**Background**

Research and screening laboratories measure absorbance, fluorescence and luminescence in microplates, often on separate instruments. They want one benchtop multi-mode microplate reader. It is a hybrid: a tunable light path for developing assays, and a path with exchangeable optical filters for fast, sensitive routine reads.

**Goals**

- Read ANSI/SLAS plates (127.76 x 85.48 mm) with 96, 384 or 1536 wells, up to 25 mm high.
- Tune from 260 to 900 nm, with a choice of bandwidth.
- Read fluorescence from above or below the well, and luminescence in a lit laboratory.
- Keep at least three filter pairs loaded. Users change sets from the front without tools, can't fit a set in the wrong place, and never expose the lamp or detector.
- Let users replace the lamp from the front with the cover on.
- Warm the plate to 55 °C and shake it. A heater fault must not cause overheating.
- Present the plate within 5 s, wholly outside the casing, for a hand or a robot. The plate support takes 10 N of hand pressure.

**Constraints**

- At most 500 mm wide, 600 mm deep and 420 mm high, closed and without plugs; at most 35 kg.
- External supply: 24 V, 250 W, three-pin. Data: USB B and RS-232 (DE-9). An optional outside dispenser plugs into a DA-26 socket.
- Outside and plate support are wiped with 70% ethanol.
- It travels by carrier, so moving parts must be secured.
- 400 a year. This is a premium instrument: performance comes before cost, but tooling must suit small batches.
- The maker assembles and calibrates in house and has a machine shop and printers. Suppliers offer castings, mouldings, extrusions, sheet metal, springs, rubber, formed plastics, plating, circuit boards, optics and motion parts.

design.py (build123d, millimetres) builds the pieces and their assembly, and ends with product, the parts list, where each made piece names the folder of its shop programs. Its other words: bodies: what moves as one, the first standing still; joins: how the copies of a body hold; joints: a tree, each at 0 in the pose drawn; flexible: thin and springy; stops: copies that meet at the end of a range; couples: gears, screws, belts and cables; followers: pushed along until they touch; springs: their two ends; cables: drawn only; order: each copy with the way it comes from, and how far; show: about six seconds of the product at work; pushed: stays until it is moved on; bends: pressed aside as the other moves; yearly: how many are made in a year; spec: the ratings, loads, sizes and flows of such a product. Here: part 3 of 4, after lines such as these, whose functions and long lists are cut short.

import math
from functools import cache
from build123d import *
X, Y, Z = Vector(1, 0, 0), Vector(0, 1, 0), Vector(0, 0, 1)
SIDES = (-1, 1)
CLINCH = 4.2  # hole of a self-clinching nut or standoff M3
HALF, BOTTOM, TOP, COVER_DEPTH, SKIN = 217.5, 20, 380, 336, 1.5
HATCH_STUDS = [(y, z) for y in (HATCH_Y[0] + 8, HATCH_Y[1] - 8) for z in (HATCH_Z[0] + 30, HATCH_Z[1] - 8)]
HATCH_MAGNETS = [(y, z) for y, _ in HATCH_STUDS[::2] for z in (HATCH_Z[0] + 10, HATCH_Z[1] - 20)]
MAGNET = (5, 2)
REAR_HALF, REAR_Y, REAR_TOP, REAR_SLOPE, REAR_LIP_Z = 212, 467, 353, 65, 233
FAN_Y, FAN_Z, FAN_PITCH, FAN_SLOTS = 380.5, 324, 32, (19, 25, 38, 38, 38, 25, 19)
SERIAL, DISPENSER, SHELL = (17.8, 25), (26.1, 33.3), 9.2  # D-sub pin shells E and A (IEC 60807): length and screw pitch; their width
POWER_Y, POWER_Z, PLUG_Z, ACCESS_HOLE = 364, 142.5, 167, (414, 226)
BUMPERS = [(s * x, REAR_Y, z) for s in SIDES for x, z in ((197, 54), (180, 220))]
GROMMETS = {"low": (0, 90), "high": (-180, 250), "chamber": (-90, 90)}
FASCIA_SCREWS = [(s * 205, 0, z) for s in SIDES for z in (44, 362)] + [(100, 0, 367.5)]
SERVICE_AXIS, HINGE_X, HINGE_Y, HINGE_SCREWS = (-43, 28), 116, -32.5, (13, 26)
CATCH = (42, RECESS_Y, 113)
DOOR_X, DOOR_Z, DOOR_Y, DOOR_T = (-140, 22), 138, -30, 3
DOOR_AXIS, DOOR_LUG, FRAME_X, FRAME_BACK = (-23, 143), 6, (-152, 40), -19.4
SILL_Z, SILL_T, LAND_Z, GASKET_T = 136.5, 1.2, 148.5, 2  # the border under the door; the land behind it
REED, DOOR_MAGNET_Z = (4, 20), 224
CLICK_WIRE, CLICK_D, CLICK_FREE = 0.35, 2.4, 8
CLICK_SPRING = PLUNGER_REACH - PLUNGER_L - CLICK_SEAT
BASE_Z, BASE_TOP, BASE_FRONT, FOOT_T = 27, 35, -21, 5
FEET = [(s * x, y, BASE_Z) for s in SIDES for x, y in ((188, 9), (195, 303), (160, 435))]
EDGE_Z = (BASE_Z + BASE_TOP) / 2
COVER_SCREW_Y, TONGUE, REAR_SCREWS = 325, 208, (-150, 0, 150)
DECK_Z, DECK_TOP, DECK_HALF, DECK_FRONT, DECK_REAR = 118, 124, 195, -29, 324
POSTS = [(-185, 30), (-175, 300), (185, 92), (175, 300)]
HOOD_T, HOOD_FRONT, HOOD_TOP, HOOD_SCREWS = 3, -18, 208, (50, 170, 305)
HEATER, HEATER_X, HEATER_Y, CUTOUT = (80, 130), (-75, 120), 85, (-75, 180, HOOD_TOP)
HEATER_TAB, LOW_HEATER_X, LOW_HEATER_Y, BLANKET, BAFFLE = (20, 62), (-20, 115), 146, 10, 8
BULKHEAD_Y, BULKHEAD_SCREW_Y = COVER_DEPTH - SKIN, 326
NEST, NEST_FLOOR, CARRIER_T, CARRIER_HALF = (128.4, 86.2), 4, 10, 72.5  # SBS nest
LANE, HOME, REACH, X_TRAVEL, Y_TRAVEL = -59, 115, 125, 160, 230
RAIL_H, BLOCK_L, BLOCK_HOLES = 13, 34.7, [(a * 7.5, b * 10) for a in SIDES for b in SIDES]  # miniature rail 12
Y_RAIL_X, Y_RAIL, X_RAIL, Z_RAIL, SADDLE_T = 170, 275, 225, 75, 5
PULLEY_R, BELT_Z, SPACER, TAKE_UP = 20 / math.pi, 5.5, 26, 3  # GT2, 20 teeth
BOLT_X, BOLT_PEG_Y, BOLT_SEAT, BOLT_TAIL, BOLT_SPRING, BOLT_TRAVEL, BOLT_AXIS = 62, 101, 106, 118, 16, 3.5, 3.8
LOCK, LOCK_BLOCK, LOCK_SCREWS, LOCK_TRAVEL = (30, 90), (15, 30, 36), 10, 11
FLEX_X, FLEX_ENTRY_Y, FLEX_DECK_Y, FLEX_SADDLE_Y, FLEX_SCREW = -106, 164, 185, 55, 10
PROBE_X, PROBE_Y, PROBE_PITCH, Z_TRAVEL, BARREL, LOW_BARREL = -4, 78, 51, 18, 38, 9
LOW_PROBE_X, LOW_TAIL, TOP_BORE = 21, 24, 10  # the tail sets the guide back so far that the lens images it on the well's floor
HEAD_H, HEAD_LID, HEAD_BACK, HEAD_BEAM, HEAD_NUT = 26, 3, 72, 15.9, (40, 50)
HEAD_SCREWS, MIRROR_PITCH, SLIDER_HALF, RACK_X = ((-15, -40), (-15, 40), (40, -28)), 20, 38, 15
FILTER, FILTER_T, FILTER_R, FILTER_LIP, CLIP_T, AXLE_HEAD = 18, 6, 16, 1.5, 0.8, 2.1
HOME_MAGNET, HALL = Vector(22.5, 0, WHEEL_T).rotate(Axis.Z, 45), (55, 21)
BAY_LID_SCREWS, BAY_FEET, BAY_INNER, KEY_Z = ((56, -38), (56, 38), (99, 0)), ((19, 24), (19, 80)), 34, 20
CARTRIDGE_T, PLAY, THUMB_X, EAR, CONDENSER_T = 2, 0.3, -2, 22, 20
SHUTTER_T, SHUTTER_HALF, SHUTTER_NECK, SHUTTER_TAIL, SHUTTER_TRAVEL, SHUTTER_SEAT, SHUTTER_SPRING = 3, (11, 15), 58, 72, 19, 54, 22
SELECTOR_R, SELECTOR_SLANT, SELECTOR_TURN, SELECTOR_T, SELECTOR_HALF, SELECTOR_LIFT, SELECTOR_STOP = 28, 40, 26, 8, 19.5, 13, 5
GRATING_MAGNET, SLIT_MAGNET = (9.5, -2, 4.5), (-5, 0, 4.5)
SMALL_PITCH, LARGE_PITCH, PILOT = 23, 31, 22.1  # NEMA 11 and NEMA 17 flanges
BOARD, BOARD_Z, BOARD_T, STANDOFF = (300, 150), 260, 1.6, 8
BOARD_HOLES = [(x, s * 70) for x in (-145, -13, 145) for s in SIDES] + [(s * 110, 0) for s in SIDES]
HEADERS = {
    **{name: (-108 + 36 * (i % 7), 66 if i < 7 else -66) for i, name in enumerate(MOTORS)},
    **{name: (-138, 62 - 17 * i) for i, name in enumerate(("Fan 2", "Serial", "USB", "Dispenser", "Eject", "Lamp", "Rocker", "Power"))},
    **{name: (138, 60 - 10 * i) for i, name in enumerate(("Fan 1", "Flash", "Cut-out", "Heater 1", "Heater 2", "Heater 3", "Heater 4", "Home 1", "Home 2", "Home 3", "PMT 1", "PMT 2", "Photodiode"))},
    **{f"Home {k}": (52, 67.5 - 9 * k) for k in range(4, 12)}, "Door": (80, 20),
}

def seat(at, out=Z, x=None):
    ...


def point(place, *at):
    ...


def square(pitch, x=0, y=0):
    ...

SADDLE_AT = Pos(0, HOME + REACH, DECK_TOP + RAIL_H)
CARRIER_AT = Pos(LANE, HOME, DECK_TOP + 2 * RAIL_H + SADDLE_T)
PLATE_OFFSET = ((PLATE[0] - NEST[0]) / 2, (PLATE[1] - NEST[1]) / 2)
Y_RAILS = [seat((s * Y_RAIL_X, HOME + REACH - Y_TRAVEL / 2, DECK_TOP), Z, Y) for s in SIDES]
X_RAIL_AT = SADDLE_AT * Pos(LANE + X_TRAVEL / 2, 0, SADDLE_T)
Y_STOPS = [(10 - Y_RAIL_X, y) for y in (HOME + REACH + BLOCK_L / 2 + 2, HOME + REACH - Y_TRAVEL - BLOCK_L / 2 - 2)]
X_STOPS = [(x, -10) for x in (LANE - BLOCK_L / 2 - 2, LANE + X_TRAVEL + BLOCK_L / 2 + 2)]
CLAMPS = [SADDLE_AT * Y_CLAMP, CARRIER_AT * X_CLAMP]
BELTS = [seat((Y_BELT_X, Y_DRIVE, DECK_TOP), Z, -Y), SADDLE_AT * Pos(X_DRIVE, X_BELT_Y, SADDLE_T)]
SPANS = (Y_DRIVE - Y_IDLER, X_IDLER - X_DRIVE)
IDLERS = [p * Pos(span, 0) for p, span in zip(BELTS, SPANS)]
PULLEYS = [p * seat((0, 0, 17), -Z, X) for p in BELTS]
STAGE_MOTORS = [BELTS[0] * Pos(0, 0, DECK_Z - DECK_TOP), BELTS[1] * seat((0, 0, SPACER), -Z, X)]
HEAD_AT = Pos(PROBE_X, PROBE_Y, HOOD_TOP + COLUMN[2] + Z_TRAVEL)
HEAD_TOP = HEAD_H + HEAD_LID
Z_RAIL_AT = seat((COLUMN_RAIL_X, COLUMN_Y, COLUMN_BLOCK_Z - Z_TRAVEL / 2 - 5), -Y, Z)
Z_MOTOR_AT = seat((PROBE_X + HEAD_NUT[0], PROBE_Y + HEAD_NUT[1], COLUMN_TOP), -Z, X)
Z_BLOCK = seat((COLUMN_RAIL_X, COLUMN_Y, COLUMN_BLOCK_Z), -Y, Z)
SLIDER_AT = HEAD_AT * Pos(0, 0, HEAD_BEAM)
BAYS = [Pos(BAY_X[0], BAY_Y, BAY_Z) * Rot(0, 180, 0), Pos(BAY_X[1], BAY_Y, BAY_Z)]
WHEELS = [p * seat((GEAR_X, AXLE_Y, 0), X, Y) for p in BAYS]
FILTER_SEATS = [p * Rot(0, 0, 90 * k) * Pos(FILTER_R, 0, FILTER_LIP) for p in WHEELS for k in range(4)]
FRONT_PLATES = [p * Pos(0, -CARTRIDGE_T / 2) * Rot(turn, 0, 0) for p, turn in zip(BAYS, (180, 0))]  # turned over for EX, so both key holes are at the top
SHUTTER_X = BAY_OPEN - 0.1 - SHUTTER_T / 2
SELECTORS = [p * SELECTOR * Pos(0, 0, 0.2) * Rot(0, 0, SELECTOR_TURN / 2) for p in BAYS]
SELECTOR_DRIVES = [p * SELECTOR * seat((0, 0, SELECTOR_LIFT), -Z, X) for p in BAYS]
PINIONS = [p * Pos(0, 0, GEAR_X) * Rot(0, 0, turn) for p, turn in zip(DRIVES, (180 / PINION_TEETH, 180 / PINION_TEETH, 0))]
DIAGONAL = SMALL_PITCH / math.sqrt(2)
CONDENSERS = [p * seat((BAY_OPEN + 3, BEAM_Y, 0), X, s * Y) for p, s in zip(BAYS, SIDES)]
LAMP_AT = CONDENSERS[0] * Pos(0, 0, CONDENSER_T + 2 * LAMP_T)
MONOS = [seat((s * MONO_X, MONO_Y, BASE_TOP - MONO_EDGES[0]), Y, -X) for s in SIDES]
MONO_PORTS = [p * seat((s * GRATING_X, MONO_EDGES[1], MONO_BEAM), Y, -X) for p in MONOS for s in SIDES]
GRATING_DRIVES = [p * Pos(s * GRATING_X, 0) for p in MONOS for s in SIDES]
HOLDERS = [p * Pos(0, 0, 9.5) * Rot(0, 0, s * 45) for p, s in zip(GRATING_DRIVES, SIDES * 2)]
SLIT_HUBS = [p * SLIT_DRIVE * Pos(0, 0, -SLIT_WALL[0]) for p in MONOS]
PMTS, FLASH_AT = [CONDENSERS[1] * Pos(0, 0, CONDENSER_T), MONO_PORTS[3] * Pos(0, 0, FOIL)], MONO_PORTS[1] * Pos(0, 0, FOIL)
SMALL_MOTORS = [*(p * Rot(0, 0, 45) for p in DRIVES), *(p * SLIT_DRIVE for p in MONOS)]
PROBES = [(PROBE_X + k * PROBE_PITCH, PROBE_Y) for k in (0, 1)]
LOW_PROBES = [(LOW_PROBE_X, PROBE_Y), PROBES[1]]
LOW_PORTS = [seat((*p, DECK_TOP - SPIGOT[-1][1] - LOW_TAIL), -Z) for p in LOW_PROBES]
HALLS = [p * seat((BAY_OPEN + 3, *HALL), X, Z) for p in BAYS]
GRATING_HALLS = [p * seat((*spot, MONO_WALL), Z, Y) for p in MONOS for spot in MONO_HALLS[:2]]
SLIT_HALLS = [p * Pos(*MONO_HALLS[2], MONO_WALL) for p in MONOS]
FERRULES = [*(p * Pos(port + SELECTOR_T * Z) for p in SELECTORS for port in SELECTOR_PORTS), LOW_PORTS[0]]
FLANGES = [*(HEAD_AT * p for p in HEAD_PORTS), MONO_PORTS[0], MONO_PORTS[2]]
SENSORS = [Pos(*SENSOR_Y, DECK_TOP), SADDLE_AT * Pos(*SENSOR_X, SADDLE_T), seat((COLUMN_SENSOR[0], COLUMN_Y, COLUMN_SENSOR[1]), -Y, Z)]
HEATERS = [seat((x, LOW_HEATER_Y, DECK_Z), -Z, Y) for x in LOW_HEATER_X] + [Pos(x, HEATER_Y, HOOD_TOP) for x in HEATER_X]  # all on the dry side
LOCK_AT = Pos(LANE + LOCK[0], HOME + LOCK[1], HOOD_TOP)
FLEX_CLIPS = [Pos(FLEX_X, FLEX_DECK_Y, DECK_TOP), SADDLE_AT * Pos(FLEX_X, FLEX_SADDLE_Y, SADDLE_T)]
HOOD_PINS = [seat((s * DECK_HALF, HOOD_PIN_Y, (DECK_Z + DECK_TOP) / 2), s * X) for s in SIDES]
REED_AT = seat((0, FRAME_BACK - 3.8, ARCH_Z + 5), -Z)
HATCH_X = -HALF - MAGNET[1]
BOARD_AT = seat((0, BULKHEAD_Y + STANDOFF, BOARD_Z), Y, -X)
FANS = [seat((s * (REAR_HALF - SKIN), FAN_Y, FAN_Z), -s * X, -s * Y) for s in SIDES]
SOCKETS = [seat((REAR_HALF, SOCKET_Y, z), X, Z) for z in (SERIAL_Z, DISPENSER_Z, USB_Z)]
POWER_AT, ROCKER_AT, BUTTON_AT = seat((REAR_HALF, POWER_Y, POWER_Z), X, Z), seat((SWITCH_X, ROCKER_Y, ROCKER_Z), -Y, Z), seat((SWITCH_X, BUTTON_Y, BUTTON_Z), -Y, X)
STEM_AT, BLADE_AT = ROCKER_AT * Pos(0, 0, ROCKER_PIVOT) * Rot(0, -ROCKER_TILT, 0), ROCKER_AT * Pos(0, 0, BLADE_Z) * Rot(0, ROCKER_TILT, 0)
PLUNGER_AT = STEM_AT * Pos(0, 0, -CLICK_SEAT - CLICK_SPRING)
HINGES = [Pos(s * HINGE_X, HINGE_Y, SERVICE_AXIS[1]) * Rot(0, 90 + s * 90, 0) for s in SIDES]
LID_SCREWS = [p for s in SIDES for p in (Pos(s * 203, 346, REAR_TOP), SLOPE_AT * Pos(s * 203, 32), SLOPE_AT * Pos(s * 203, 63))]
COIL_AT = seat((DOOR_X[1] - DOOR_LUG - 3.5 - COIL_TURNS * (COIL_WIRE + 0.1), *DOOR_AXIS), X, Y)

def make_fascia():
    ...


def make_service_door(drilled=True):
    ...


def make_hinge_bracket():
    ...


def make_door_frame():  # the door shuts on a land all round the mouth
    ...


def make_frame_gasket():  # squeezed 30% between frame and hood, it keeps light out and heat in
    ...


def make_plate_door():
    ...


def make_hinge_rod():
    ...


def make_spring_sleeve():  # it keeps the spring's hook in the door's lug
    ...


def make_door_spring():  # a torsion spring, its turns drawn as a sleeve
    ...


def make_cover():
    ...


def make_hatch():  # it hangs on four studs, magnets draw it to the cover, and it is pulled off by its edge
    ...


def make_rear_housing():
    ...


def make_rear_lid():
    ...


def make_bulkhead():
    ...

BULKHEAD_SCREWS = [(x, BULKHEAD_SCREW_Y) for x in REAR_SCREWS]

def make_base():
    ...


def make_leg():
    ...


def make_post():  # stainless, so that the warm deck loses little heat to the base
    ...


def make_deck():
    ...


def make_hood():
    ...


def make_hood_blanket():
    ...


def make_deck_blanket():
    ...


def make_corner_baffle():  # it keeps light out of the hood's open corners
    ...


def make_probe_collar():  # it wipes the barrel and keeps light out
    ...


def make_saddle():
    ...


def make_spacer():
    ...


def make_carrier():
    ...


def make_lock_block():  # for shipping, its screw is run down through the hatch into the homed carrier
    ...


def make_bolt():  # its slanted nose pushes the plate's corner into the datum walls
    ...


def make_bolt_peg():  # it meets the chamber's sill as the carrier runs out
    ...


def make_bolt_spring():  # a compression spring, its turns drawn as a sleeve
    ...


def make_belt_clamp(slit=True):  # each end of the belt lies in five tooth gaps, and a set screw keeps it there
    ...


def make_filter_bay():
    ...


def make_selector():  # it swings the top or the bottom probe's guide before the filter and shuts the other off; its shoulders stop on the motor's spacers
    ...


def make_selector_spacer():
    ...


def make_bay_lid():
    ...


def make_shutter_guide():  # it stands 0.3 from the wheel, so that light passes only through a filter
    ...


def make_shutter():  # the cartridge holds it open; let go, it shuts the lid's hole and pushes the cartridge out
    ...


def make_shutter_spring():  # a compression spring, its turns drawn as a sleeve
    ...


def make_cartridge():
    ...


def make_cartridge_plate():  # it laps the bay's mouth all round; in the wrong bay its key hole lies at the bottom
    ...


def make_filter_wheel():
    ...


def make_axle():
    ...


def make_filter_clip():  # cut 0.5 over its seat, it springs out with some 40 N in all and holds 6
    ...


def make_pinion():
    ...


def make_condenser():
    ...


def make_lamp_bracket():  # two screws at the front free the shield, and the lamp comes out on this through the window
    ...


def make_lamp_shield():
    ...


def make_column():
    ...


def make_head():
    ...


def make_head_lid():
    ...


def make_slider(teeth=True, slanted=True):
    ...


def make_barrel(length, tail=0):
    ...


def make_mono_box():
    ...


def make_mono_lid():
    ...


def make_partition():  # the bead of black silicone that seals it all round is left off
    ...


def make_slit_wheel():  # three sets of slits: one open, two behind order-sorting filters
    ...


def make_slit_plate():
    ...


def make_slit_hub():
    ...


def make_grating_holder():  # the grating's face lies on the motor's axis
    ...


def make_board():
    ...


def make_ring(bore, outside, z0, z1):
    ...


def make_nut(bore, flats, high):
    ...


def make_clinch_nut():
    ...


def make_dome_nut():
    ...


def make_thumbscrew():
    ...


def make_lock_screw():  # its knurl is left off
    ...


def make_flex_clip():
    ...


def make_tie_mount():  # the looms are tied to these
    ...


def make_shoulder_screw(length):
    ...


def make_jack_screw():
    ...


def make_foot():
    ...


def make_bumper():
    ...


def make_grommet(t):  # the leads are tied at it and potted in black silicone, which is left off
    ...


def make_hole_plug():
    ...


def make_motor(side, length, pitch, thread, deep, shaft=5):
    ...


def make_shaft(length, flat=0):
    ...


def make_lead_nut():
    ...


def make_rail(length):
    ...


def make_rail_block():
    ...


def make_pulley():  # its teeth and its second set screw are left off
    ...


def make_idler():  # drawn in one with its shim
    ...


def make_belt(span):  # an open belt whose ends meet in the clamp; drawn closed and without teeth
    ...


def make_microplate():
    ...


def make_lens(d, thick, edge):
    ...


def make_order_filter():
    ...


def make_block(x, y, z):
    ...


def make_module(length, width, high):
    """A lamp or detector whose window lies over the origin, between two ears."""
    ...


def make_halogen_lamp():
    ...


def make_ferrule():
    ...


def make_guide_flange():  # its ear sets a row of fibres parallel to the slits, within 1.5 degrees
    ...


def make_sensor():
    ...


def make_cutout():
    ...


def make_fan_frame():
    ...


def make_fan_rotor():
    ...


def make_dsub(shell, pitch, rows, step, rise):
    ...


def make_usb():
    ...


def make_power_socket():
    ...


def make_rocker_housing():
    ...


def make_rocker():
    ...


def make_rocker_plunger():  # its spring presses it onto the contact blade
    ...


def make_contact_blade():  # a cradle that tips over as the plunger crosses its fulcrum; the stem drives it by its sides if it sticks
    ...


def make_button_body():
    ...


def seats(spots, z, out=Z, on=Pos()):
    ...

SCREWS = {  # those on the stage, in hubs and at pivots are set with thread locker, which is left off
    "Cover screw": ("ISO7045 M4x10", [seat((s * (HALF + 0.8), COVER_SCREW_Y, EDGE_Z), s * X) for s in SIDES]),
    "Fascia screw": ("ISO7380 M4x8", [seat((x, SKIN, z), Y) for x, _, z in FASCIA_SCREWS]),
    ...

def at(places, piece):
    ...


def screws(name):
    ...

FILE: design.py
if __name__ == "__main__":
    small_motor, large_motor = (28, 32, SMALL_PITCH, 2.5, 2.5), (LARGE_PITCH, 3, 4.5)
    top_barrels = [HEAD_AT * seat((x, 0, 0), -Z) for x in (0, PROBE_PITCH)]
    low_barrels = seats(LOW_PROBES, DECK_TOP)
    clinch_seats = [p * seat((0, 0, -2 * SKIN), -Z) for p in LID_SCREWS + SCREWS["Tie screw"][1]] + seats(BULKHEAD_SCREWS, BASE_TOP + SKIN)
    corners = [(s * (DECK_HALF - BAFFLE / 2), y) for s in SIDES for y in (HOOD_FRONT + HOOD_T + BAFFLE / 2, DECK_REAR - BAFFLE / 2)]
    mirror_seats = [SLIDER_AT * seat((math.sqrt(0.5), k * MIRROR_PITCH, math.sqrt(0.5)), -X - Z, Y) for k in (-1, 0, 1)]
    assembly = Compound(children=[
        Pos() * make_base(),  # Base-1
        Pos() * make_fascia(),  # Fascia-1
        Pos() * make_service_door(),  # Service door-1
        Pos() * make_cover(),  # Cover-1
        Pos() * make_hatch(),  # Hatch-1
        Pos() * make_rear_housing(),  # Rear housing-1
        Pos() * make_rear_lid(),  # Rear lid-1
        Pos() * make_bulkhead(),  # Bulkhead-1
        Pos() * make_deck(),  # Deck-1
        Pos() * make_hood(),  # Hood-1
        Pos() * make_door_frame(),  # Door frame-1
        Pos() * make_plate_door(),  # Plate door-1
        Plane.XZ.offset(-FRAME_BACK - GASKET_T).location * make_frame_gasket(),  # Frame gasket-1
        REED_AT * make_ring(0, REED[0], 0, REED[1]),  # Door switch-1
        seat((FRAME_X[0], *DOOR_AXIS), X) * make_hinge_rod(),  # Hinge rod-1
        COIL_AT * make_door_spring(),  # Door spring-1
        seat((DOOR_X[0] + DOOR_LUG + 1.5, *DOOR_AXIS), X) * make_spring_sleeve(),  # Spring sleeve-1
        *at(HINGES, make_hinge_bracket()),  # Hinge bracket
        *at([seat((s * HINGE_X, *SERVICE_AXIS), s * X) for s in SIDES], make_shoulder_screw(6)),  # Pivot screw
        *at([seat((s * (HINGE_X - SKIN), *SERVICE_AXIS), -s * X, Y) for s in SIDES], make_nut(3, 5.5, 4)),  # Pivot nut
        *at(clinch_seats, make_clinch_nut()),  # Clinch nut
        *at([seat(CATCH, s * Y) for s in SIDES], make_ring(0, MAGNET[0], 0, MAGNET[1])),  # Magnet
        seat((REED_AT.position.X, DOOR_Y + DOOR_T, DOOR_MAGNET_Z), -Y) * make_ring(0, MAGNET[0], 0, MAGNET[1]),  # Door magnet-1
        *at([seat(p, Y) for p in FASCIA_SCREWS], make_ring(4, 5, -6, 0)),  # Insert
        *at([seat((HATCH_X - SKIN, y, z), X) for y, z in HATCH_STUDS], make_ring(0, 3, 0, 8)),  # Hatch stud
        *at([seat((HATCH_X, y, z), X) for y, z in HATCH_MAGNETS], make_ring(0, MAGNET[0], 0, MAGNET[1])),  # Hatch magnet
        *at([seat((s * HALF, COVER_SCREW_Y, EDGE_Z), s * X) for s in SIDES], make_ring(4.3, 9, 0, 0.8)),  # Washer
        *at([Pos(x, y, FOOT_T) for x, y, _ in FEET], make_leg()),  # Leg
        *at([Pos(x, y, FOOT_T) for x, y, _ in FEET], make_foot()),  # Foot
        *at([seat(p, -Y) for p in BUMPERS], make_bumper()),  # Bumper
        *at(seats(POSTS, BASE_TOP), make_post()),  # Post
        *at([seat((x, BULKHEAD_Y, z), Y) for x, z in GROMMETS.values()], make_grommet(SKIN)),  # Grommet
        Pos(FLEX_X, FLEX_ENTRY_Y, DECK_Z) * make_grommet(DECK_TOP - DECK_Z),  # Chamber grommet-1
        *at([p * seat((0, 0, -SKIN), -Z) for p in SCREWS["Loom screw"][1]], make_tie_mount()),  # Tie mount
        *at(FLEX_CLIPS, make_flex_clip()),  # Flex clip
        *at([p * Pos(0, 0, -7) for p in HOOD_PINS], make_ring(0, 3, 0, 10)),  # Hood pin
        LOCK_AT * Pos(0, 0, -HOOD_T) * make_lock_block(),  # Lock block-1
        LOCK_AT * Pos(0, 0, LOCK_TRAVEL) * make_lock_screw(),  # Shipping screw-1
        ROCKER_AT * make_rocker_housing(),  # Power switch-1
        STEM_AT * make_rocker(),  # Rocker-1
        PLUNGER_AT * make_ring(CLICK_D - 2 * CLICK_WIRE, CLICK_D, 0, CLICK_SPRING),  # Rocker spring-1
        PLUNGER_AT * make_rocker_plunger(),  # Rocker plunger-1
        BLADE_AT * make_contact_blade(),  # Contact blade-1
        BUTTON_AT * make_button_body(),  # Eject switch-1
        BUTTON_AT * make_ring(0, 9, -2.5, 3.2),  # Eject button-1
        BUTTON_AT * Pos(0, 0, -5) * make_nut(12, 14, 3),  # Switch nut-1
        SOCKETS[0] * make_dsub(*SERIAL, (5, 4), 2.77, 2.84),  # Serial socket-1
        SOCKETS[1] * make_dsub(*DISPENSER, (9, 9, 8), 2.29, 1.98),  # Dispenser socket-1
        *at([p * Pos(s * pitch / 2, 0) for p, (_, pitch) in zip(SOCKETS, (SERIAL, DISPENSER)) for s in SIDES], make_jack_screw()),  # Jack screw
        SOCKETS[2] * make_usb(),  # USB socket-1
        POWER_AT * make_power_socket(),  # Power socket-1
        POWER_AT * make_nut(20, 24, 4),  # Socket nut-1
        seat((REAR_HALF, POWER_Y, PLUG_Z), X) * make_hole_plug(),  # Hole plug-1
        *at(FANS, make_fan_frame()),  # Fan
        *at(FANS, make_fan_rotor()),  # Fan rotor
        *at([q for p in FANS for q in seats(square(FAN_PITCH), -SKIN, -Z, p)], make_dome_nut()),  # Dome nut
        BOARD_AT * make_board(),  # Board-1
        *at(seats(BOARD_HOLES, -STANDOFF, on=BOARD_AT), make_ring(3, CLINCH, 0, STANDOFF)),  # Standoff
        *at(HEATERS, make_block(*HEATER, 0.5)),  # Heater
        Pos(0, 0, HOOD_TOP) * make_hood_blanket(),  # Hood blanket-1
        Pos(0, 0, DECK_Z - BLANKET) * make_deck_blanket(),  # Deck blanket-1
        *at([seat((*p, DECK_TOP), X, Z) for p in corners], make_corner_baffle()),  # Corner baffle
        *at(seats(PROBES, HOOD_TOP - HOOD_T, -Z), make_probe_collar()),  # Probe collar
        Pos(CUTOUT) * make_cutout(),  # Thermal cut-out-1
        *at(Y_RAILS, make_rail(Y_RAIL)),  # Y rail
        *at([p * Pos(Y_TRAVEL / 2, 0) for p in Y_RAILS], make_rail_block()),  # Y carriage
        X_RAIL_AT * make_rail(X_RAIL),  # X rail-1
        X_RAIL_AT * Pos(-X_TRAVEL / 2, 0) * make_rail_block(),  # X carriage-1
        *at(seats(Y_STOPS, DECK_Z) + seats(X_STOPS, 0, on=SADDLE_AT), make_ring(0, 4, 0, 14)),  # Stop pin
        SADDLE_AT * make_saddle(),  # Saddle-1
        *at(seats(square(LARGE_PITCH), 0, on=BELTS[1]), make_spacer()),  # Spacer
        STAGE_MOTORS[0] * make_motor(42.3, 34, *large_motor),  # Y motor-1
        STAGE_MOTORS[0] * make_shaft(24, 15),  # Y motor shaft-1
        STAGE_MOTORS[1] * make_motor(42.3, 20, *large_motor),  # X motor-1
        STAGE_MOTORS[1] * make_shaft(22, 15),  # X motor shaft-1
        *at([p * Pos(0, 0, -0.5) for axis in "YX" for p in SCREWS[f"{axis} motor screw"][1]], make_ring(3.2, 7, 0, 0.5)),  # Motor washer
        *at(PULLEYS, make_pulley()),  # Pulley
        *at(IDLERS, make_idler()),  # Idler
        *at(IDLERS, make_shoulder_screw(10)),  # Idler screw
        BELTS[0] * make_belt(SPANS[0]),  # Y belt-1
        BELTS[1] * make_belt(SPANS[1]),  # X belt-1
        *at(CLAMPS, make_belt_clamp()),  # Belt clamp
        *at(SENSORS, make_sensor()),  # Home sensor
        CARRIER_AT * make_carrier(),  # Carrier-1
        CARRIER_AT * Pos(BOLT_X, 0, NEST_FLOOR) * make_bolt(),  # Bolt-1
        CARRIER_AT * Pos(BOLT_X, BOLT_PEG_Y, -5.2) * make_bolt_peg(),  # Bolt peg-1
        CARRIER_AT * seat((BOLT_X, BOLT_SEAT, NEST_FLOOR + BOLT_AXIS), Y) * make_bolt_spring(),  # Bolt spring-1
        CARRIER_AT * Pos(*PLATE_OFFSET, NEST_FLOOR) * make_microplate(),  # Microplate-1
        *at(BAYS, make_filter_bay()),  # Filter bay
        *at(BAYS, make_bay_lid()),  # Bay lid
        *at(BAYS, make_cartridge()),  # Cartridge
        *at(FRONT_PLATES, make_cartridge_plate()),  # Cartridge plate
        *at([p * seat((THUMB_X, 7, s * KEY_Z), -Y) for p, s in zip(BAYS, SIDES)], make_ring(0, 4, 0, 14)),  # Key pin
        *at(BAYS, make_shutter_guide()),  # Shutter guide
        *at(BAYS, make_shutter()),  # Shutter
        *at([p * seat((SHUTTER_X, SHUTTER_SEAT, 0), Y) for p in BAYS], make_shutter_spring()),  # Shutter spring
        *at(SELECTORS, make_selector()),  # Selector
        *at([q for p in SELECTOR_DRIVES for q in seats([(0, s * DIAGONAL) for s in SIDES], 0, on=p)], make_selector_spacer()),  # Selector spacer
        *at([p * Rot(0, 0, 45) for p in SELECTOR_DRIVES], make_motor(*small_motor)),  # Selector motor
        *at([p * Rot(0, 0, 180 - SELECTOR_TURN / 2) for p in SELECTOR_DRIVES], make_shaft(20, 15)),  # Selector motor shaft
        *at([p * seat((THUMB_X, -CARTRIDGE_T, 0), -Y) for p in BAYS], make_thumbscrew()),  # Thumbscrew
        *at(WHEELS, make_filter_wheel()),  # Filter wheel
        *at(WHEELS, make_axle()),  # Axle
        *at([p * Pos(HOME_MAGNET - 3 * Z) for p in WHEELS], make_ring(0, 6, 0, 3)),  # Wheel magnet
        *at(HALLS + GRATING_HALLS + SLIT_HALLS, make_sensor()),  # Hall sensor
        *at([p * seat(GRATING_MAGNET, X) for p in HOLDERS] + [p * seat(SLIT_MAGNET, -X) for p in SLIT_HUBS], make_ring(0, 6, 0, 3)),  # Home magnet
        *at(FILTER_SEATS, make_ring(0, FILTER, 0, FILTER_T)),  # Filter
        *at([p * Pos(0, 0, FILTER_T) for p in FILTER_SEATS], make_filter_clip()),  # Filter clip
        *at(SMALL_MOTORS, make_motor(*small_motor)),  # Small motor
        *at(SMALL_MOTORS, make_shaft(20)),  # Small motor shaft
        *at(PINIONS, make_pinion()),  # Pinion
        *at(CONDENSERS, make_condenser()),  # Condenser
        *at([p * Pos(0, 0, CONDENSER_T - 14) for p in CONDENSERS], make_lens(20, 6.5, 1.8)),  # Condenser lens
        Pos() * make_lamp_bracket(),  # Lamp bracket-1
        LAMP_AT * make_halogen_lamp(),  # Halogen lamp-1
        Pos() * make_lamp_shield(),  # Lamp shield-1
        *at(PMTS, make_module(70, 30, 26)),
        FLASH_AT * make_module(98, 35, 44),  # Flash lamp-1
        *at(MONO_PORTS[1::2], make_slit_plate()),  # Slit plate
        *at(FERRULES, make_ferrule()),  # Guide ferrule

        *at(FLANGES, make_guide_flange()),  # Guide flange
        LOW_PORTS[1] * make_ferrule(),
        Pos() * make_column(),  # Column-1
        Z_RAIL_AT * make_rail(Z_RAIL),  # Z rail-1
        Z_BLOCK * make_rail_block(),  # Z carriage-1
        Z_MOTOR_AT * make_motor(42.3, 34, *large_motor, 8),  # Z motor-1
        Z_MOTOR_AT * make_ring(0, 8, -10, 100),  # Lead screw-1
        HEAD_AT * Pos(*HEAD_NUT, HEAD_TOP) * make_lead_nut(),  # Lead nut-1
        HEAD_AT * make_head(),  # Probe head-1
        HEAD_AT * make_head_lid(),  # Head lid-1
        SLIDER_AT * make_slider(),  # Mirror slider-1
        *at(mirror_seats, make_block(16, 20, 1)),  # Dichroic mirror
        *at(top_barrels, make_barrel(BARREL)),  # Top barrel
        *at(low_barrels, make_barrel(LOW_BARREL, LOW_TAIL)),  # Bottom barrel
        *at([p * Pos(0, 0, BARREL - 6) for p in top_barrels] + [p * Pos(0, 0, LOW_BARREL - 6) for p in low_barrels], make_lens(12, 4.3, 1.6)),  # Probe lens
        *at(MONOS, make_mono_box()),  # Monochromator box
        *at(MONOS, make_mono_lid()),  # Monochromator lid
        *at(MONOS, make_partition()),  # Partition
        *at(SLIT_HUBS, make_slit_hub()),  # Slit hub
        *at(SLIT_HUBS, make_slit_wheel()),  # Slit wheel
        *at([p * Rot(0, 0, 289) for p in SLIT_HUBS], make_order_filter()),  # UV-cut filter
        *at([p * Rot(0, 0, 49) for p in SLIT_HUBS], make_order_filter()),  # Red filter
        *at([p * Rot(0, 0, 45) for p in GRATING_DRIVES], make_motor(28, 57, *small_motor[2:])),  # Grating motor
        *at([p * Rot(0, 0, 90 + s * 45) for p, s in zip(GRATING_DRIVES, SIDES * 2)], make_shaft(20, 15)),  # Grating motor shaft
        *at(HOLDERS, make_grating_holder()),  # Grating holder
        *at([p * Pos(0, -3, 11) for p in HOLDERS], make_block(25, 6, 25)),  # Grating
        *screws("Cover screw"),  # Cover screw
        *screws("Fascia screw"),  # Fascia screw
        *screws("Hinge screw"),  # Hinge screw
        *screws("Rear lid screw"),  # Rear lid screw
        *screws("Rear screw"),  # Rear screw
        *screws("Tie screw"),  # Tie screw
        *screws("Fan screw"),  # Fan screw
        *screws("Board screw"),  # Board screw
        *screws("Post screw"),  # Post screw
        *screws("Base screw"),  # Base screw
        *screws("Hood screw"),  # Hood screw
        *screws("Frame screw"),  # Frame screw
        *screws("Y rail screw"),  # Y rail screw
        *screws("X rail screw"),  # X rail screw
        *screws("Z rail screw"),  # Z rail screw
        *screws("Saddle screw"),  # Saddle screw
        *screws("Carrier screw"),  # Carrier screw
        *screws("Clamp screw"),  # Clamp screw
        *screws("Belt screw"),  # Belt screw
        *screws("Y motor screw"),  # Y motor screw
        *screws("X motor screw"),  # X motor screw
        *screws("Z motor screw"),  # Z motor screw
        *screws("Pulley screw"),  # Pulley screw
        *screws("Sensor screw"),  # Sensor screw
        *screws("Peg screw"),  # Peg screw
        *screws("Rod screw"),  # Rod screw
        *screws("Column screw"),  # Column screw
        *screws("Cutout screw"),  # Cutout screw
        *screws("Head screw"),  # Head screw
        *screws("Nut screw"),  # Nut screw
        *screws("Lift screw"),  # Lift screw
        *screws("Bay lid screw"),  # Bay lid screw
        *screws("Hall screw"),  # Hall screw
        *screws("Axle screw"),  # Axle screw
        *screws("Long motor screw"),  # Long motor screw
        *screws("Short motor screw"),  # Short motor screw
        *screws("Hub screw"),  # Hub screw
        *screws("Module screw"),  # Module screw
        *screws("Partition screw"),  # Partition screw
        *screws("Mono lid screw"),  # Mono lid screw
        *screws("Leg stud"),  # Leg stud
        *screws("Selector screw"),  # Selector screw
        *screws("Ferrule screw"),  # Ferrule screw
        *screws("Barrel screw"),  # Barrel screw
        *screws("Flange screw"),  # Flange screw
        *screws("Shutter screw"),  # Shutter screw
        *screws("Plate screw"),  # Plate screw
        *screws("Lamp screw"),  # Lamp screw
        *screws("Shield screw"),  # Shield screw
        *screws("Home screw"),  # Home screw
        *screws("Block screw"),  # Block screw
        *screws("Clip screw"),  # Clip screw
        *screws("Loom screw"),  # Loom screw
    ])


def each(name, first, last=None):
    return [f"{name}-{k}" for k in range(first, (last or first) + 1)]


def one(*names, k=1):
    return [f"{name}-{k}" for name in names]


def made(name, material, finish, **more):
    return {name: {"folder": name.lower().replace(" ", "_"), "material": material, "finish": finish, **more}}


def bought(name, what, finish=None, material=None, grams=None, threads=None, **more):
    given = {"finish": finish, "material": material, "grams": grams, "threads": threads}
    return {name: {"bought": what, **{k: v for k, v in given.items() if v}, **more}}


def thread(male, d, pitch, z0, z1, spots=((0, 0),)):
    return [{"male": male, "d": d, "pitch": pitch, "from": [*p, z0], "to": [*p, z1]} for p in spots]


def joint(name, kind, on, place, axis=Z, **more):
    """The body of that name moves at place, along or about one of the place's axes."""
    return {"name": name, "type": kind, "on": on, "moves": name, "at": place.position, "axis": point(place, *axis) - place.position, **more}


def put(copies, way=Z, travel=40, **more):
    return {"put": [copies] if isinstance(copies, str) else copies, "from": way, "travel": travel, **more}


def drive(name, first=1, last=None, **more):
    """Screws of one kind that go in the same way; all of them, unless a last is given."""
    size, places = SCREWS[name]
    return put(each(name, first, last or len(places)), places[first - 1].z_axis.direction, float(size.split("x")[1]) + 2, **more)


def unit(name, steps, way=Z, travel=100, **more):
    return [{"group": name, "steps": steps}, put("@" + name, way, travel, **more)]


def cable(d, finish, *points):
    """Points on the frame, or (body, point)."""
    spots = [(p[0], Vector(p[1])) if isinstance(next(iter(p)), str) else ("frame", Vector(p)) for p in points]
    ways = [(spots[min(k + 1, len(spots) - 1)][1] - p).normalized() + (p - spots[max(k - 1, 0)][1]).normalized() if 0 < k < len(spots) - 1
            else (spots[1][1] - p if k == 0 else p - spots[-2][1]) for k, (_, p) in enumerate(spots)]
    return {"d": d, "finish": finish, "through": [[body, p, way.normalized()] for (body, p), way in zip(spots, ways)]}


def through(grommet, angle):
    x, z = GROMMETS[grommet]
    way = ([(x, 366, z + 45)] if z < 150 else []) + [(x, 360, z + 4), (x, 345, z), (x, 315, z)]
    return [Vector(p) + (4.5 * X).rotate(Axis.Y, angle) for p in way]


def lead(header, grommet, *points, pole=0):
    """A loom, or with a pole one wire of a pair, from a header of the board through a grommet of the bulkhead to its part."""
    start = point(BOARD_AT * Pos(2.5 * pole, 0), *HEADERS[header], BOARD_T)
    way = through(grommet, 137.5 * list(HEADERS).index(header) + 90 * pole) if grommet else ()
    return cable(2.5 if not pole else 2.2 if header in ("Power", "Rocker", "Cut-out") else 1.4, ("grey plastic", "red plastic", "black plastic")[pole], start, start + 26 * Y, *way, *points)


def guide(a, b, *points):
    """A quartz fibre bundle between two ends (body, place); two that share an end are one forked bundle. At a monochromator it ends in one row of fibres, the outer slit."""
    ends = [[(body, point(place, 0, 0, z)) for z in (18, 30)] for body, place in (a, b)]
    return cable(4, "black rubber", *ends[0], *points, *ends[1][::-1])


def rising(x):
    """The way of a lead up through the deck's grommet."""
    return [(FLEX_X + x, y, z) for y, z in ((230, 88), (FLEX_ENTRY_Y + 4, 96), (FLEX_ENTRY_Y, DECK_Z - 4), (FLEX_ENTRY_Y, DECK_TOP + 4))]


def flex(x):
    """The saddle's leads are one flat flex between two clips; its bend rolls along the deck at half the saddle's speed. Drawn as round leads."""
    fixed, moving = (p * Pos(x, 0, 1.3) for p in FLEX_CLIPS)
    bend = (moving.position.Z - fixed.position.Z) / 2
    return [*rising(x), *(point(fixed, 0, y, 0) for y in (-5, 5)), *(("y", point(moving, 0, y, z)) for y, z in ((4, -2 * bend), (10, -2 * bend), (10 + bend, -bend), (10, 0), (-4, 0)))]


def back(place, length, body="frame"):
    """The last two points of a lead into the back of a motor."""
    return [(body, point(place, 0, 0, -length - 12)), (body, point(place, 0, 0, -length))]


ALUMINIUM, SHEET_ALUMINIUM, STEEL = "aluminium 6061-T6", "aluminium 5052-H32", "steel DC01"
SILVER, SLATE, BLACK, FOAM = "#c9cacf paint", "#3d3f4a paint", "black anodised aluminium", "black foam"
RAIL_THREADS, MOTOR_THREADS = thread(False, 3, 0.5, RAIL_H, RAIL_H - 3.5, BLOCK_HOLES), thread(False, 3, 0.5, 0, -4.5, square(LARGE_PITCH))
SMALL_THREADS = thread(False, 2.5, 0.45, 0, -2.5, square(SMALL_PITCH))
NEMA_11, GEARED = "hybrid stepper motor, NEMA 11, 32 long, 0.67 A, 0.06 N m", "geared stepper motor 28 x 57, 1:50 preloaded, 0.67 A"
Y_MOTOR, X_MOTOR = "hybrid stepper motor, NEMA 17, 34 long, 1.3 A, 0.26 N m", "hybrid stepper motor, NEMA 17, 20 long, 1 A, 0.14 N m"
Z_MOTOR, FAN = "hybrid stepper motor, NEMA 17, with lead screw Tr8 x 2 x 100, 1.3 A", "axial fan 40 x 40 x 10, 24 V, 11 m3/h"
ROCKER = f"snap-in rocker switch 21 x 15, 24 V DC 16 A, 3 N, with compression spring, wire {CLICK_WIRE}, outer {CLICK_D}, free length {CLICK_FREE}, 9 active coils, 2 N/mm"
BUTTON = "momentary push button M12, black cap, 24 V 2 A"
SIDE_NAMES = ("EX", "EM")
EX_TOP, EX_LOW, EM_TOP, EM_LOW, LOW_END = zip(["EX selector"] * 2 + ["EM selector"] * 2 + ["frame"], FERRULES)
HEAD_IN, HEAD_OUT, HEAD_MONO, EX_MONO, EM_MONO = zip(["head"] * 3 + ["frame"] * 2, FLANGES)
TURNS = 360 / (2 * math.pi * PULLEY_R)  # degrees of a pulley for one mm


def bay_steps(k):
    out, pair = X * SIDES[k - 1], (2 * k - 1, 2 * k)
    motor = [put(one("Small motor", "Small motor shaft", k=k)), put(f"Pinion-{k}", out), drive("Hub screw", k, k)]
    selector = [put(one("Selector motor", "Selector motor shaft", k=k)), put(f"Selector-{k}", out), drive("Hub screw", k + 9, k + 9), put(each("Selector spacer", *pair), out)]
    shutter = [put(f"Shutter guide-{k}"), put(f"Shutter-{k}", out), put(f"Shutter spring-{k}", out)]
    lid = [put(f"Bay lid-{k}"), put(f"Hall sensor-{k}", out), drive("Hall screw", k, k), *unit(f"shutter {k}", shutter, -out), drive("Shutter screw", *pair)]
    steps = [put(f"Filter bay-{k}"), put(f"Key pin-{k}", -Y), *unit(f"wheel drive {k}", motor, -out, 60), drive("Long motor screw", *pair),
             *unit(f"selector {k}", selector, -out, 60), drive("Selector screw", *pair), *unit(f"bay lid {k}", lid, out), drive("Bay lid screw", 3 * k - 2, 3 * k)]
    wheel = [put(f"Filter wheel-{k}"), put(f"Wheel magnet-{k}", out), put(each("Filter", 4 * k - 3, 4 * k), out), put(each("Filter clip", 4 * k - 3, 4 * k), out)]
    cartridge = [put(f"Cartridge-{k}"), put(f"Cartridge plate-{k}", -Y), drive("Plate screw", *pair), *unit(f"wheel {k}", wheel, out), put(f"Axle-{k}", out), drive("Axle screw", k, k)]
    return [*unit(f"bay {k}", steps), drive("Base screw", *pair), put(each("Guide ferrule", *pair), -out, 10), *(drive("Ferrule screw", n, n) for n in pair),
            *unit(f"cartridge {k}", cartridge, -Y), put(f"Thumbscrew-{k}", -Y, 12)]


def mono_steps(k):
    slit = [put(f"Partition-{k}"), put(one("Small motor", "Small motor shaft", k=k + 3), X), drive("Short motor screw", 2 * k + 1, 2 * k + 2),
            *unit(f"slit wheel {k}", [put(f"Slit hub-{k}"), put(f"Home magnet-{k + 4}", -Z), put(f"Slit wheel-{k}", X), put(one("UV-cut filter", "Red filter", k=k), -X)], -X), drive("Hub screw", k + 3, k + 3)]
    steps = [put(f"Monochromator box-{k}"), put(each("Hall sensor", 2 * k + 1, 2 * k + 2) + [f"Hall sensor-{k + 6}"], Y), drive("Home screw", 2 * k - 1, 2 * k), drive("Home screw", k + 4, k + 4)]
    for g in (2 * k - 1, 2 * k):
        holder = [put(f"Grating holder-{g}"), put(f"Grating-{g}", Y), put(f"Home magnet-{g}", HOLDERS[g - 1].x_axis.direction), drive("Hub screw", g + 5, g + 5)]
        steps += [put(one("Grating motor", "Grating motor shaft", k=g), -Y), drive("Long motor screw", 2 * g + 3, 2 * g + 4), *unit(f"grating {g}", holder, Y)]
    steps += [*unit(f"partition {k}", slit, Y), drive("Partition screw", 2 * k - 1, 2 * k), put(f"Monochromator lid-{k}", Y), drive("Mono lid screw", 4 * k - 3, 4 * k),
              put(f"Slit plate-{k}"), put(("Flash lamp-1", "Photomultiplier-2")[k - 1]), drive("Module screw", 2 * k + 1, 2 * k + 2)]
    return [*unit(f"monochromator {k}", steps, Y), drive("Base screw", 2 * k + 10, 2 * k + 11)]


def belt_steps(k, axis):
    return [put(f"Idler-{k}"), put(f"Idler screw-{k}"), put(f"{axis} belt-1", in_place="wound")]


CARRIER_STEPS = [
    put("Carrier-1"), put("Bolt-1"), put("Bolt spring-1"), put("Bolt peg-1", -Z), drive("Peg screw"), put("Belt clamp-2", -Z), drive("Clamp screw", 3, 4),
]
SADDLE_STEPS = [
    put("Saddle-1"), put(each("Stop pin", 3, 4)), put(one("X rail", "X carriage")), drive("X rail screw"), put("Home sensor-2"), drive("Sensor screw", 2, 2),
    put(each("Spacer", 1, 4)), *unit("x drive", [put(one("X motor", "X motor shaft")), put("Pulley-2", -Z), drive("Pulley screw", 2, 2)]), put(each("Motor washer", 5, 8), -Z), drive("X motor screw"),
    *belt_steps(2, "X"), *unit("carrier", CARRIER_STEPS), drive("Carrier screw"), drive("Belt screw", 3, 4), put("Flex clip-2"), drive("Clip screw", 2, 2),
]
DOOR_STEPS = [
    put("Door frame-1"), put("Door switch-1"), put("Frame gasket-1", Y),
    *unit("plate door", [put("Plate door-1"), put("Door magnet-1", Y), put("Door spring-1", -X, 10), put("Spring sleeve-1", Y)], -Y), put("Hinge rod-1", -X, 200), drive("Rod screw"),
]
DECK_STEPS = [
    put("Deck-1"), put(each("Stop pin", 1, 2)), put(each("Bottom barrel", 1, 2)), put(each("Probe lens", 3, 4)), put("Photodiode-1", -Z), drive("Barrel screw", 2, 2),
    put("Hood pin-1", -X), put("Hood pin-2", X), put("Chamber grommet-1"), put("Flex clip-1"), drive("Clip screw", 1, 1), put(each("Heater", 1, 2), -Z), put("Deck blanket-1", -Z),
    put("Home sensor-1"), drive("Sensor screw", 1, 1), put(one("Y rail", "Y carriage")), put(one("Y rail", "Y carriage", k=2)),
    *(step for k in (1, 2) for step in (drive("Y rail screw", 6 * k - 5, 6 * k - 1), drive("Y rail screw", 6 * k, 6 * k, aside={f"Y carriage-{k}": -40 * Y}))),
    put(one("Y motor", "Y motor shaft"), -Z), put(each("Motor washer", 1, 4)), drive("Y motor screw"), put("Pulley-1"), drive("Pulley screw", 1, 1), *belt_steps(1, "Y"),
    put("Belt clamp-1"), drive("Belt screw", 1, 2), *unit("saddle", SADDLE_STEPS), drive("Saddle screw"), drive("Clamp screw", 1, 2), *unit("door", DOOR_STEPS, -Y), drive("Frame screw"),
]
HEAD_STEPS = [
    put("Probe head-1"), put(each("Top barrel", 1, 2), -Z), put(each("Probe lens", 1, 2), -Z),
    *unit("slider", [put("Mirror slider-1"), put(each("Dichroic mirror", 1, 3), -X - Z)]),
    *unit("head lid", [put("Head lid-1"), put(one("Small motor", "Small motor shaft", k=3)), drive("Short motor screw", 1, 2), put("Pinion-3", -Z), drive("Hub screw", 3, 3)]),
    drive("Head screw"), put("Lead nut-1"), drive("Nut screw"),
]
COLUMN_STEPS = [
    put("Column-1"), put(one("Z rail", "Z carriage"), -Y), drive("Z rail screw", 1, 1), drive("Z rail screw", 2, 3, aside={"Z carriage-1": -35 * Z}),
    put("Home sensor-3", -Y), drive("Sensor screw", 3, 3),
    *unit("head", HEAD_STEPS, -Y), drive("Lift screw"), put(one("Z motor", "Lead screw"), Z, 110), drive("Z motor screw"),
]
HOOD_STEPS = [
    put("Hood-1"), put("Lock block-1", -Z), drive("Block screw"), put("Shipping screw-1", Z, 55), put(each("Heater", 3, 4)), put("Hood blanket-1"), put("Thermal cut-out-1"), drive("Cutout screw"),
    *unit("column", COLUMN_STEPS), drive("Column screw"), put(each("Probe collar", 1, 2) + each("Corner baffle", 1, 4), -Z, 100),
]
REAR_STEPS = [
    put("Rear housing-1"), put(["Clinch nut-1", "Clinch nut-4"], -Z, 5), put(each("Clinch nut", 2, 3) + each("Clinch nut", 5, 6), -Y - Z, 5), put(each("Clinch nut", 7, 10), Y, 5),
    *(step for k, s in enumerate(SIDES, 1) for step in (put(one("Fan", "Fan rotor", k=k), -s * X), drive("Fan screw", 4 * k - 3, 4 * k), put(each("Dome nut", 4 * k - 3, 4 * k), s * X))),
    put(one("Serial socket", "Dispenser socket", "Power socket"), -X), put(each("Jack screw", 1, 4) + one("Socket nut", "USB socket", "Hole plug"), X), put(each("Bumper", 1, 4), Y),
    put(each("Tie mount", 1, 5), -Y), drive("Loom screw"),
]
FASCIA_STEPS = [
    put("Fascia-1"), put(each("Insert", 1, 5), Y), put("Magnet-2", -Y), put(one("Power switch", "Rocker", "Rocker spring", "Rocker plunger", "Contact blade"), -Y),
    put(one("Eject switch", "Eject button"), -Y), put("Switch nut-1", Y),
    put(each("Hinge bracket", 1, 2), -Y), drive("Hinge screw"),
    *unit("service door", [put("Service door-1"), put("Magnet-1", Y)], -Y), *({"put": [f"Pivot screw-{k}"], "path": [16 * s * X, -30 * Z]} for k, s in enumerate(SIDES, 1)),
    *({"put": [f"Pivot nut-{k}"], "path": [-6.5 * s * X, -30 * Z]} for k, s in enumerate(SIDES, 1)),
]
SHROUD_STEPS = [
    put("Cover-1"), *unit("hatch", [put("Hatch-1"), put(each("Hatch stud", 1, 4), -X), put(each("Hatch magnet", 1, 4), X)], -X),
    *unit("fascia", FASCIA_STEPS, -Y), drive("Fascia screw"),
]
SIDE_GAP = DECK_HALF + 12

product = {
    "name": "Hybrid multi-mode microplate reader",
    "yearly": 400,
    "pieces": {
        **made("Fascia", "ABS", SILVER), **made("Service door", "ABS", SILVER), **made("Plate door", ALUMINIUM, "#dcdde2 paint"), **made("Door frame", ALUMINIUM, SILVER),
        **made("Cover", STEEL, SLATE), **made("Hatch", STEEL, SLATE), **made("Rear housing", STEEL, SLATE), **made("Rear lid", STEEL, SLATE),
        **made("Bulkhead", STEEL, SLATE), **made("Hinge bracket", STEEL, "blackened steel"), **made("Hinge rod", "stainless steel 304", "stainless steel"),
        **made("Door spring", "spring steel", "steel", flexible=True), **made("Bolt spring", "spring steel", "steel"),
        **made("Base", ALUMINIUM, "aluminium"), **made("Post", "stainless steel 303", "stainless steel"), **made("Deck", ALUMINIUM, BLACK), **made("Hood", SHEET_ALUMINIUM, BLACK),
        **made("Hood blanket", "foam", FOAM), **made("Deck blanket", "foam", FOAM), **made("Corner baffle", "foam", FOAM), **made("Probe collar", "foam", FOAM),
        **made("Spring sleeve", ALUMINIUM, "aluminium"), **made("Saddle", ALUMINIUM, BLACK), **made("Spacer", ALUMINIUM, "aluminium"), **made("Carrier", ALUMINIUM, BLACK),
        **made("Bolt", "acetal (POM)", "black plastic"), **made("Bolt peg", "brass C360", "brass"), **made("Belt clamp", ALUMINIUM, BLACK),
        **made("Filter bay", ALUMINIUM, BLACK), **made("Bay lid", ALUMINIUM, BLACK), **made("Cartridge", STEEL, "blackened steel"), **made("Filter wheel", ALUMINIUM, BLACK),
        **made("Axle", "brass C360", "brass"), **made("Filter clip", "stainless spring steel 301", "stainless steel", flexible=True), **made("Pinion", "brass C360", "brass"),
        **made("Condenser", ALUMINIUM, BLACK), **made("Lamp shield", STEEL, "blackened steel"), **made("Column", ALUMINIUM, BLACK), **made("Probe head", ALUMINIUM, BLACK),
        **made("Head lid", SHEET_ALUMINIUM, BLACK), **made("Mirror slider", ALUMINIUM, BLACK), **made("Top barrel", ALUMINIUM, BLACK), **made("Bottom barrel", ALUMINIUM, BLACK),
        **made("Monochromator box", ALUMINIUM, BLACK), **made("Monochromator lid", SHEET_ALUMINIUM, BLACK), **made("Partition", SHEET_ALUMINIUM, BLACK),
        **made("Slit wheel", "stainless steel 304", "blackened steel"), **made("Slit hub", "brass C360", "brass"), **made("Grating holder", ALUMINIUM, BLACK),
        **made("Slit plate", "stainless steel 304", "blackened steel"), **made("Selector", ALUMINIUM, BLACK), **made("Selector spacer", "stainless steel 304", "stainless steel"),
        **made("Shutter", STEEL, "blackened steel"), **made("Shutter guide", ALUMINIUM, BLACK), **made("Shutter spring", "spring steel", "steel"), **made("Cartridge plate", STEEL, "blackened steel"),
        **made("Lamp bracket", STEEL, "blackened steel"), **made("Frame gasket", "foam", FOAM), **made("Lock block", ALUMINIUM, BLACK), **made("Leg", ALUMINIUM, BLACK),
        **made("Board", "FR4", "green"),
        **{name: {"bought": size, "finish": "blackened steel"} for name, (size, _) in SCREWS.items()},
        **bought("Pivot screw", "shoulder screw 4 x 6, M3, 12.9", "blackened steel", "steel", 1.7, thread(True, 3, 0.5, 0, -7)),
        **bought("Pivot nut", "ISO10511 M3"), **bought("Clinch nut", "CLINCH M3"), **bought("Motor washer", "ISO7089 M3"), **bought("Wheel magnet", "MAGNET 6x3"),
        **bought("Thumbscrew", "knurled thumb screw M3 x 8, with collar, head 12 x 7.5", "blackened steel", "steel", 3.7, thread(True, 3, 0.5, 0, -8)),
        **bought("Jack screw", "D-sub jack screw M3 x 5.5", "nickel", "brass", 1, thread(True, 3, 0.5, 0, -5.5)),
        **{name: {"bought": "MAGNET {}x{}".format(*MAGNET)} for name in ("Magnet", "Door magnet", "Hatch magnet")}, **bought("Home magnet", "MAGNET 6x3"),
        **bought("Insert", "INSERT M4x6"), **bought("Hatch stud", "STUD M3x8", SLATE), **bought("Key pin", "ISO2338 4x14"), **bought("Hood pin", "ISO2338 3x10"),
        **bought("Shipping screw", "knurled thumb screw M5 x 50, with collar and nylon locking patch", "zinc steel", "steel", 20, thread(True, 5, 0.8, 0, -50)),
        **bought("Flex clip", "screw-down clamp for flat cable 12 wide, M3", "black plastic", "PA6", 0.6), **bought("Door switch", "reed switch 4 x 20, normally open, 0.5 A", "black plastic", "PBT-GF30", 0.5),
        **bought("Loom screw", SCREWS["Loom screw"][0], "zinc steel"), **bought("Tie mount", "cable tie mount with M3 insert", "white plastic", "PA6", 0.9, thread(False, 3, 0.5, 0, 6)),
        **bought("Washer", "ISO7089 M4", "blackened steel"), **bought("Dome nut", "DIN1587 M3"), **bought("Standoff", "STANDOFF M3x8"), **bought("Stop pin", "ISO2338 4x14"),
        **bought("Bumper", "FOOT 18x8"), **bought("Foot", "rubber foot 16 x 5 with stud M5", "black rubber", "rubber", 4, thread(True, 5, 0.8, 0, 7)),
        **bought("Grommet", "rubber grommet for hole 20, panel 1.5", "black rubber", "rubber", 1.5),
        **bought("Chamber grommet", "rubber grommet for hole 20, panel 6", "black rubber", "rubber", 2.5),
        **bought("Hole plug", "snap-in plug for hole 8", "white plastic", "PA6", 0.3),
        **bought("Power switch", ROCKER, "black plastic", "PA6", 3), **bought("Rocker", ROCKER, "black plastic", "PA6", 1),
        **bought("Rocker plunger", ROCKER, "white plastic", "acetal (POM)", 0.03), **bought("Contact blade", ROCKER, "silver", "copper", 0.4),
        **bought("Rocker spring", ROCKER, "steel", "spring steel", 0.05),
        **bought("Eject switch", BUTTON, "stainless steel", "stainless steel 304", 5, thread(True, 12, 0.75, 0, -12)),
        **bought("Eject button", BUTTON, "black plastic", "PA6", 0.8), **bought("Switch nut", BUTTON, "nickel", "brass", 1.1, thread(False, 12, 0.75, 0, 3)),
        **bought("Serial socket", "D-sub panel connector DE-9", "nickel", "steel", 8, thread(False, 3, 0.5, -SKIN, -SKIN - 4, [(s * SERIAL[1] / 2, 0) for s in SIDES])),
        **bought("Dispenser socket", "D-sub panel connector DA-26", "nickel", "steel", 11, thread(False, 3, 0.5, -SKIN, -SKIN - 4, [(s * DISPENSER[1] / 2, 0) for s in SIDES])),
        **bought("USB socket", "snap-in USB B panel socket", "nickel", "PA6", 5),
        **bought("Power socket", "panel power socket, 3 pins, 24 V 16 A", "black plastic", "PA6", 14, thread(True, 20, 1.5, 0, 14)),
        **bought("Socket nut", "panel nut M20 x 1.5", "black plastic", "PA6", 1, thread(False, 20, 1.5, 0, 4)),
        **bought("Fan", FAN, "black plastic", "PBT-GF30", 10), **bought("Fan rotor", FAN, "dark grey plastic", "PBT-GF30", 7),
        **bought("Heater", "foil heater 80 x 130, 24 V 35 W, with thermistor", "#b5651d plastic", "polyimide", 8),
        **bought("Thermal cut-out", "thermal cut-out, bimetal thermostat 80 C, 10 A", "black plastic", "bakelite", 5),
        **{name: part for axis, length in zip("XYZ", (X_RAIL, Y_RAIL, Z_RAIL)) for what in [f"profile rail and carriage miniature 12, stainless, {length} long, 2.84 kN"]
           for name, part in {**bought(f"{axis} rail", what, "ground steel", "stainless steel 420", 0.65 * length), **bought(f"{axis} carriage", what, "ground steel", "stainless steel 420", 34, RAIL_THREADS)}.items()},
        **bought("Y motor", Y_MOTOR, "black paint", "steel", 216, MOTOR_THREADS), **bought("Y motor shaft", Y_MOTOR, "ground steel", "steel", 5),
        **bought("X motor", X_MOTOR, "black paint", "steel", 135, MOTOR_THREADS), **bought("X motor shaft", X_MOTOR, "ground steel", "steel", 5),
        **bought("Z motor", Z_MOTOR, "black paint", "steel", 216, MOTOR_THREADS), **bought("Lead screw", Z_MOTOR, "steel", "stainless steel 304", 36, thread(True, 8, 2, 3, 100)),
        **bought("Lead nut", "flanged lead nut Tr8 x 2", "brass", "brass", 14, thread(False, 8, 2, -11.5, 3.5)),
        **bought("Small motor", NEMA_11, "black paint", "steel", 107, SMALL_THREADS), **bought("Small motor shaft", NEMA_11, "ground steel", "steel", 4),
        **bought("Selector motor", NEMA_11, "black paint", "steel", 107, SMALL_THREADS), **bought("Selector motor shaft", NEMA_11, "ground steel", "steel", 4),
        **bought("Grating motor", GEARED, "black paint", "steel", 200, SMALL_THREADS), **bought("Grating motor shaft", GEARED, "ground steel", "steel", 4),
        **bought("Pulley", "timing pulley GT2, 20 teeth, 6 mm belt, bore 5", "aluminium", "aluminium", 6, [{"male": False, "d": 3, "pitch": 0.5, "from": [2.5, 0, 3.5], "to": [8, 0, 3.5]}]),
        **bought("Idler", "idler pulley GT2, 20 teeth, with bearings, bore 4", "aluminium", "aluminium", 4),
        **bought("Idler screw", "shoulder screw 4 x 10, M3, 12.9", "blackened steel", "steel", 2.1, thread(True, 3, 0.5, 0, -7)),
        **{f"{axis} belt": {"bought": f"timing belt GT2, 6 wide, open, {2 * span + 40} long", "material": "rubber", "finish": "black rubber", "grams": 5, "flexible": True} for axis, span in zip("YX", SPANS)},
        **bought("Home sensor", "reflective home sensor 5 V", "black plastic", "PC", 2, thread(False, 3, 0.5, 0, 6.5)),
        **bought("Hall sensor", "Hall home sensor 5 V, 3 mT", "black plastic", "PC", 2, thread(False, 3, 0.5, 0, 6.5)),
        **bought("UV-cut filter", "long-pass filter 340 nm, sector 6 x 1", "clear", "glass", 0.6), **bought("Red filter", "long-pass filter 620 nm, sector 6 x 1", "#b02a20 clear", "glass", 0.6),
        **bought("Microplate", "microplate, 96 wells, ANSI/SLAS", "clear", "PS medical", 45, prop=True),
        **bought("Filter", "band-pass interference filter 18 x 6", "#4fa3a5 clear", "glass", 4), **bought("Dichroic mirror", "dichroic mirror 16 x 20 x 1", "clear", "glass", 0.8),
        **bought("Condenser lens", "aspheric condenser lens 20, f 18", "clear", "glass", 3.5), **bought("Probe lens", "quartz lens 12, f 15", "clear", "glass", 0.8),
        **bought("Grating", "concave holographic grating 25 x 25, 600 lines a mm", "chrome", "glass", 9),
        **bought("Halogen lamp", "halogen reflector lamp 24 V 20 W on its mount", "aluminium", "glass", 35),
        **bought("Flash lamp", "xenon flash lamp module 24 V 20 W with reference photodiode", "aluminium", "aluminium", 260),
        **bought("Photomultiplier", "photomultiplier module 5 V with high-voltage supply", "black paint", "aluminium", 110),
        **bought("Guide ferrule", "quartz light guide end, plain ferrule 8", "stainless steel", "stainless steel 304", 11),
        **bought("Guide flange", "quartz light guide end, ferrule 8 with screw ear", "stainless steel", "stainless steel 304", 11),
        **bought("Photodiode", "UV photodiode with preamplifier 5 V, sleeve 8", "nickel", "brass", 9),
    },
    "bodies": {
        "frame": ["Base-1"],
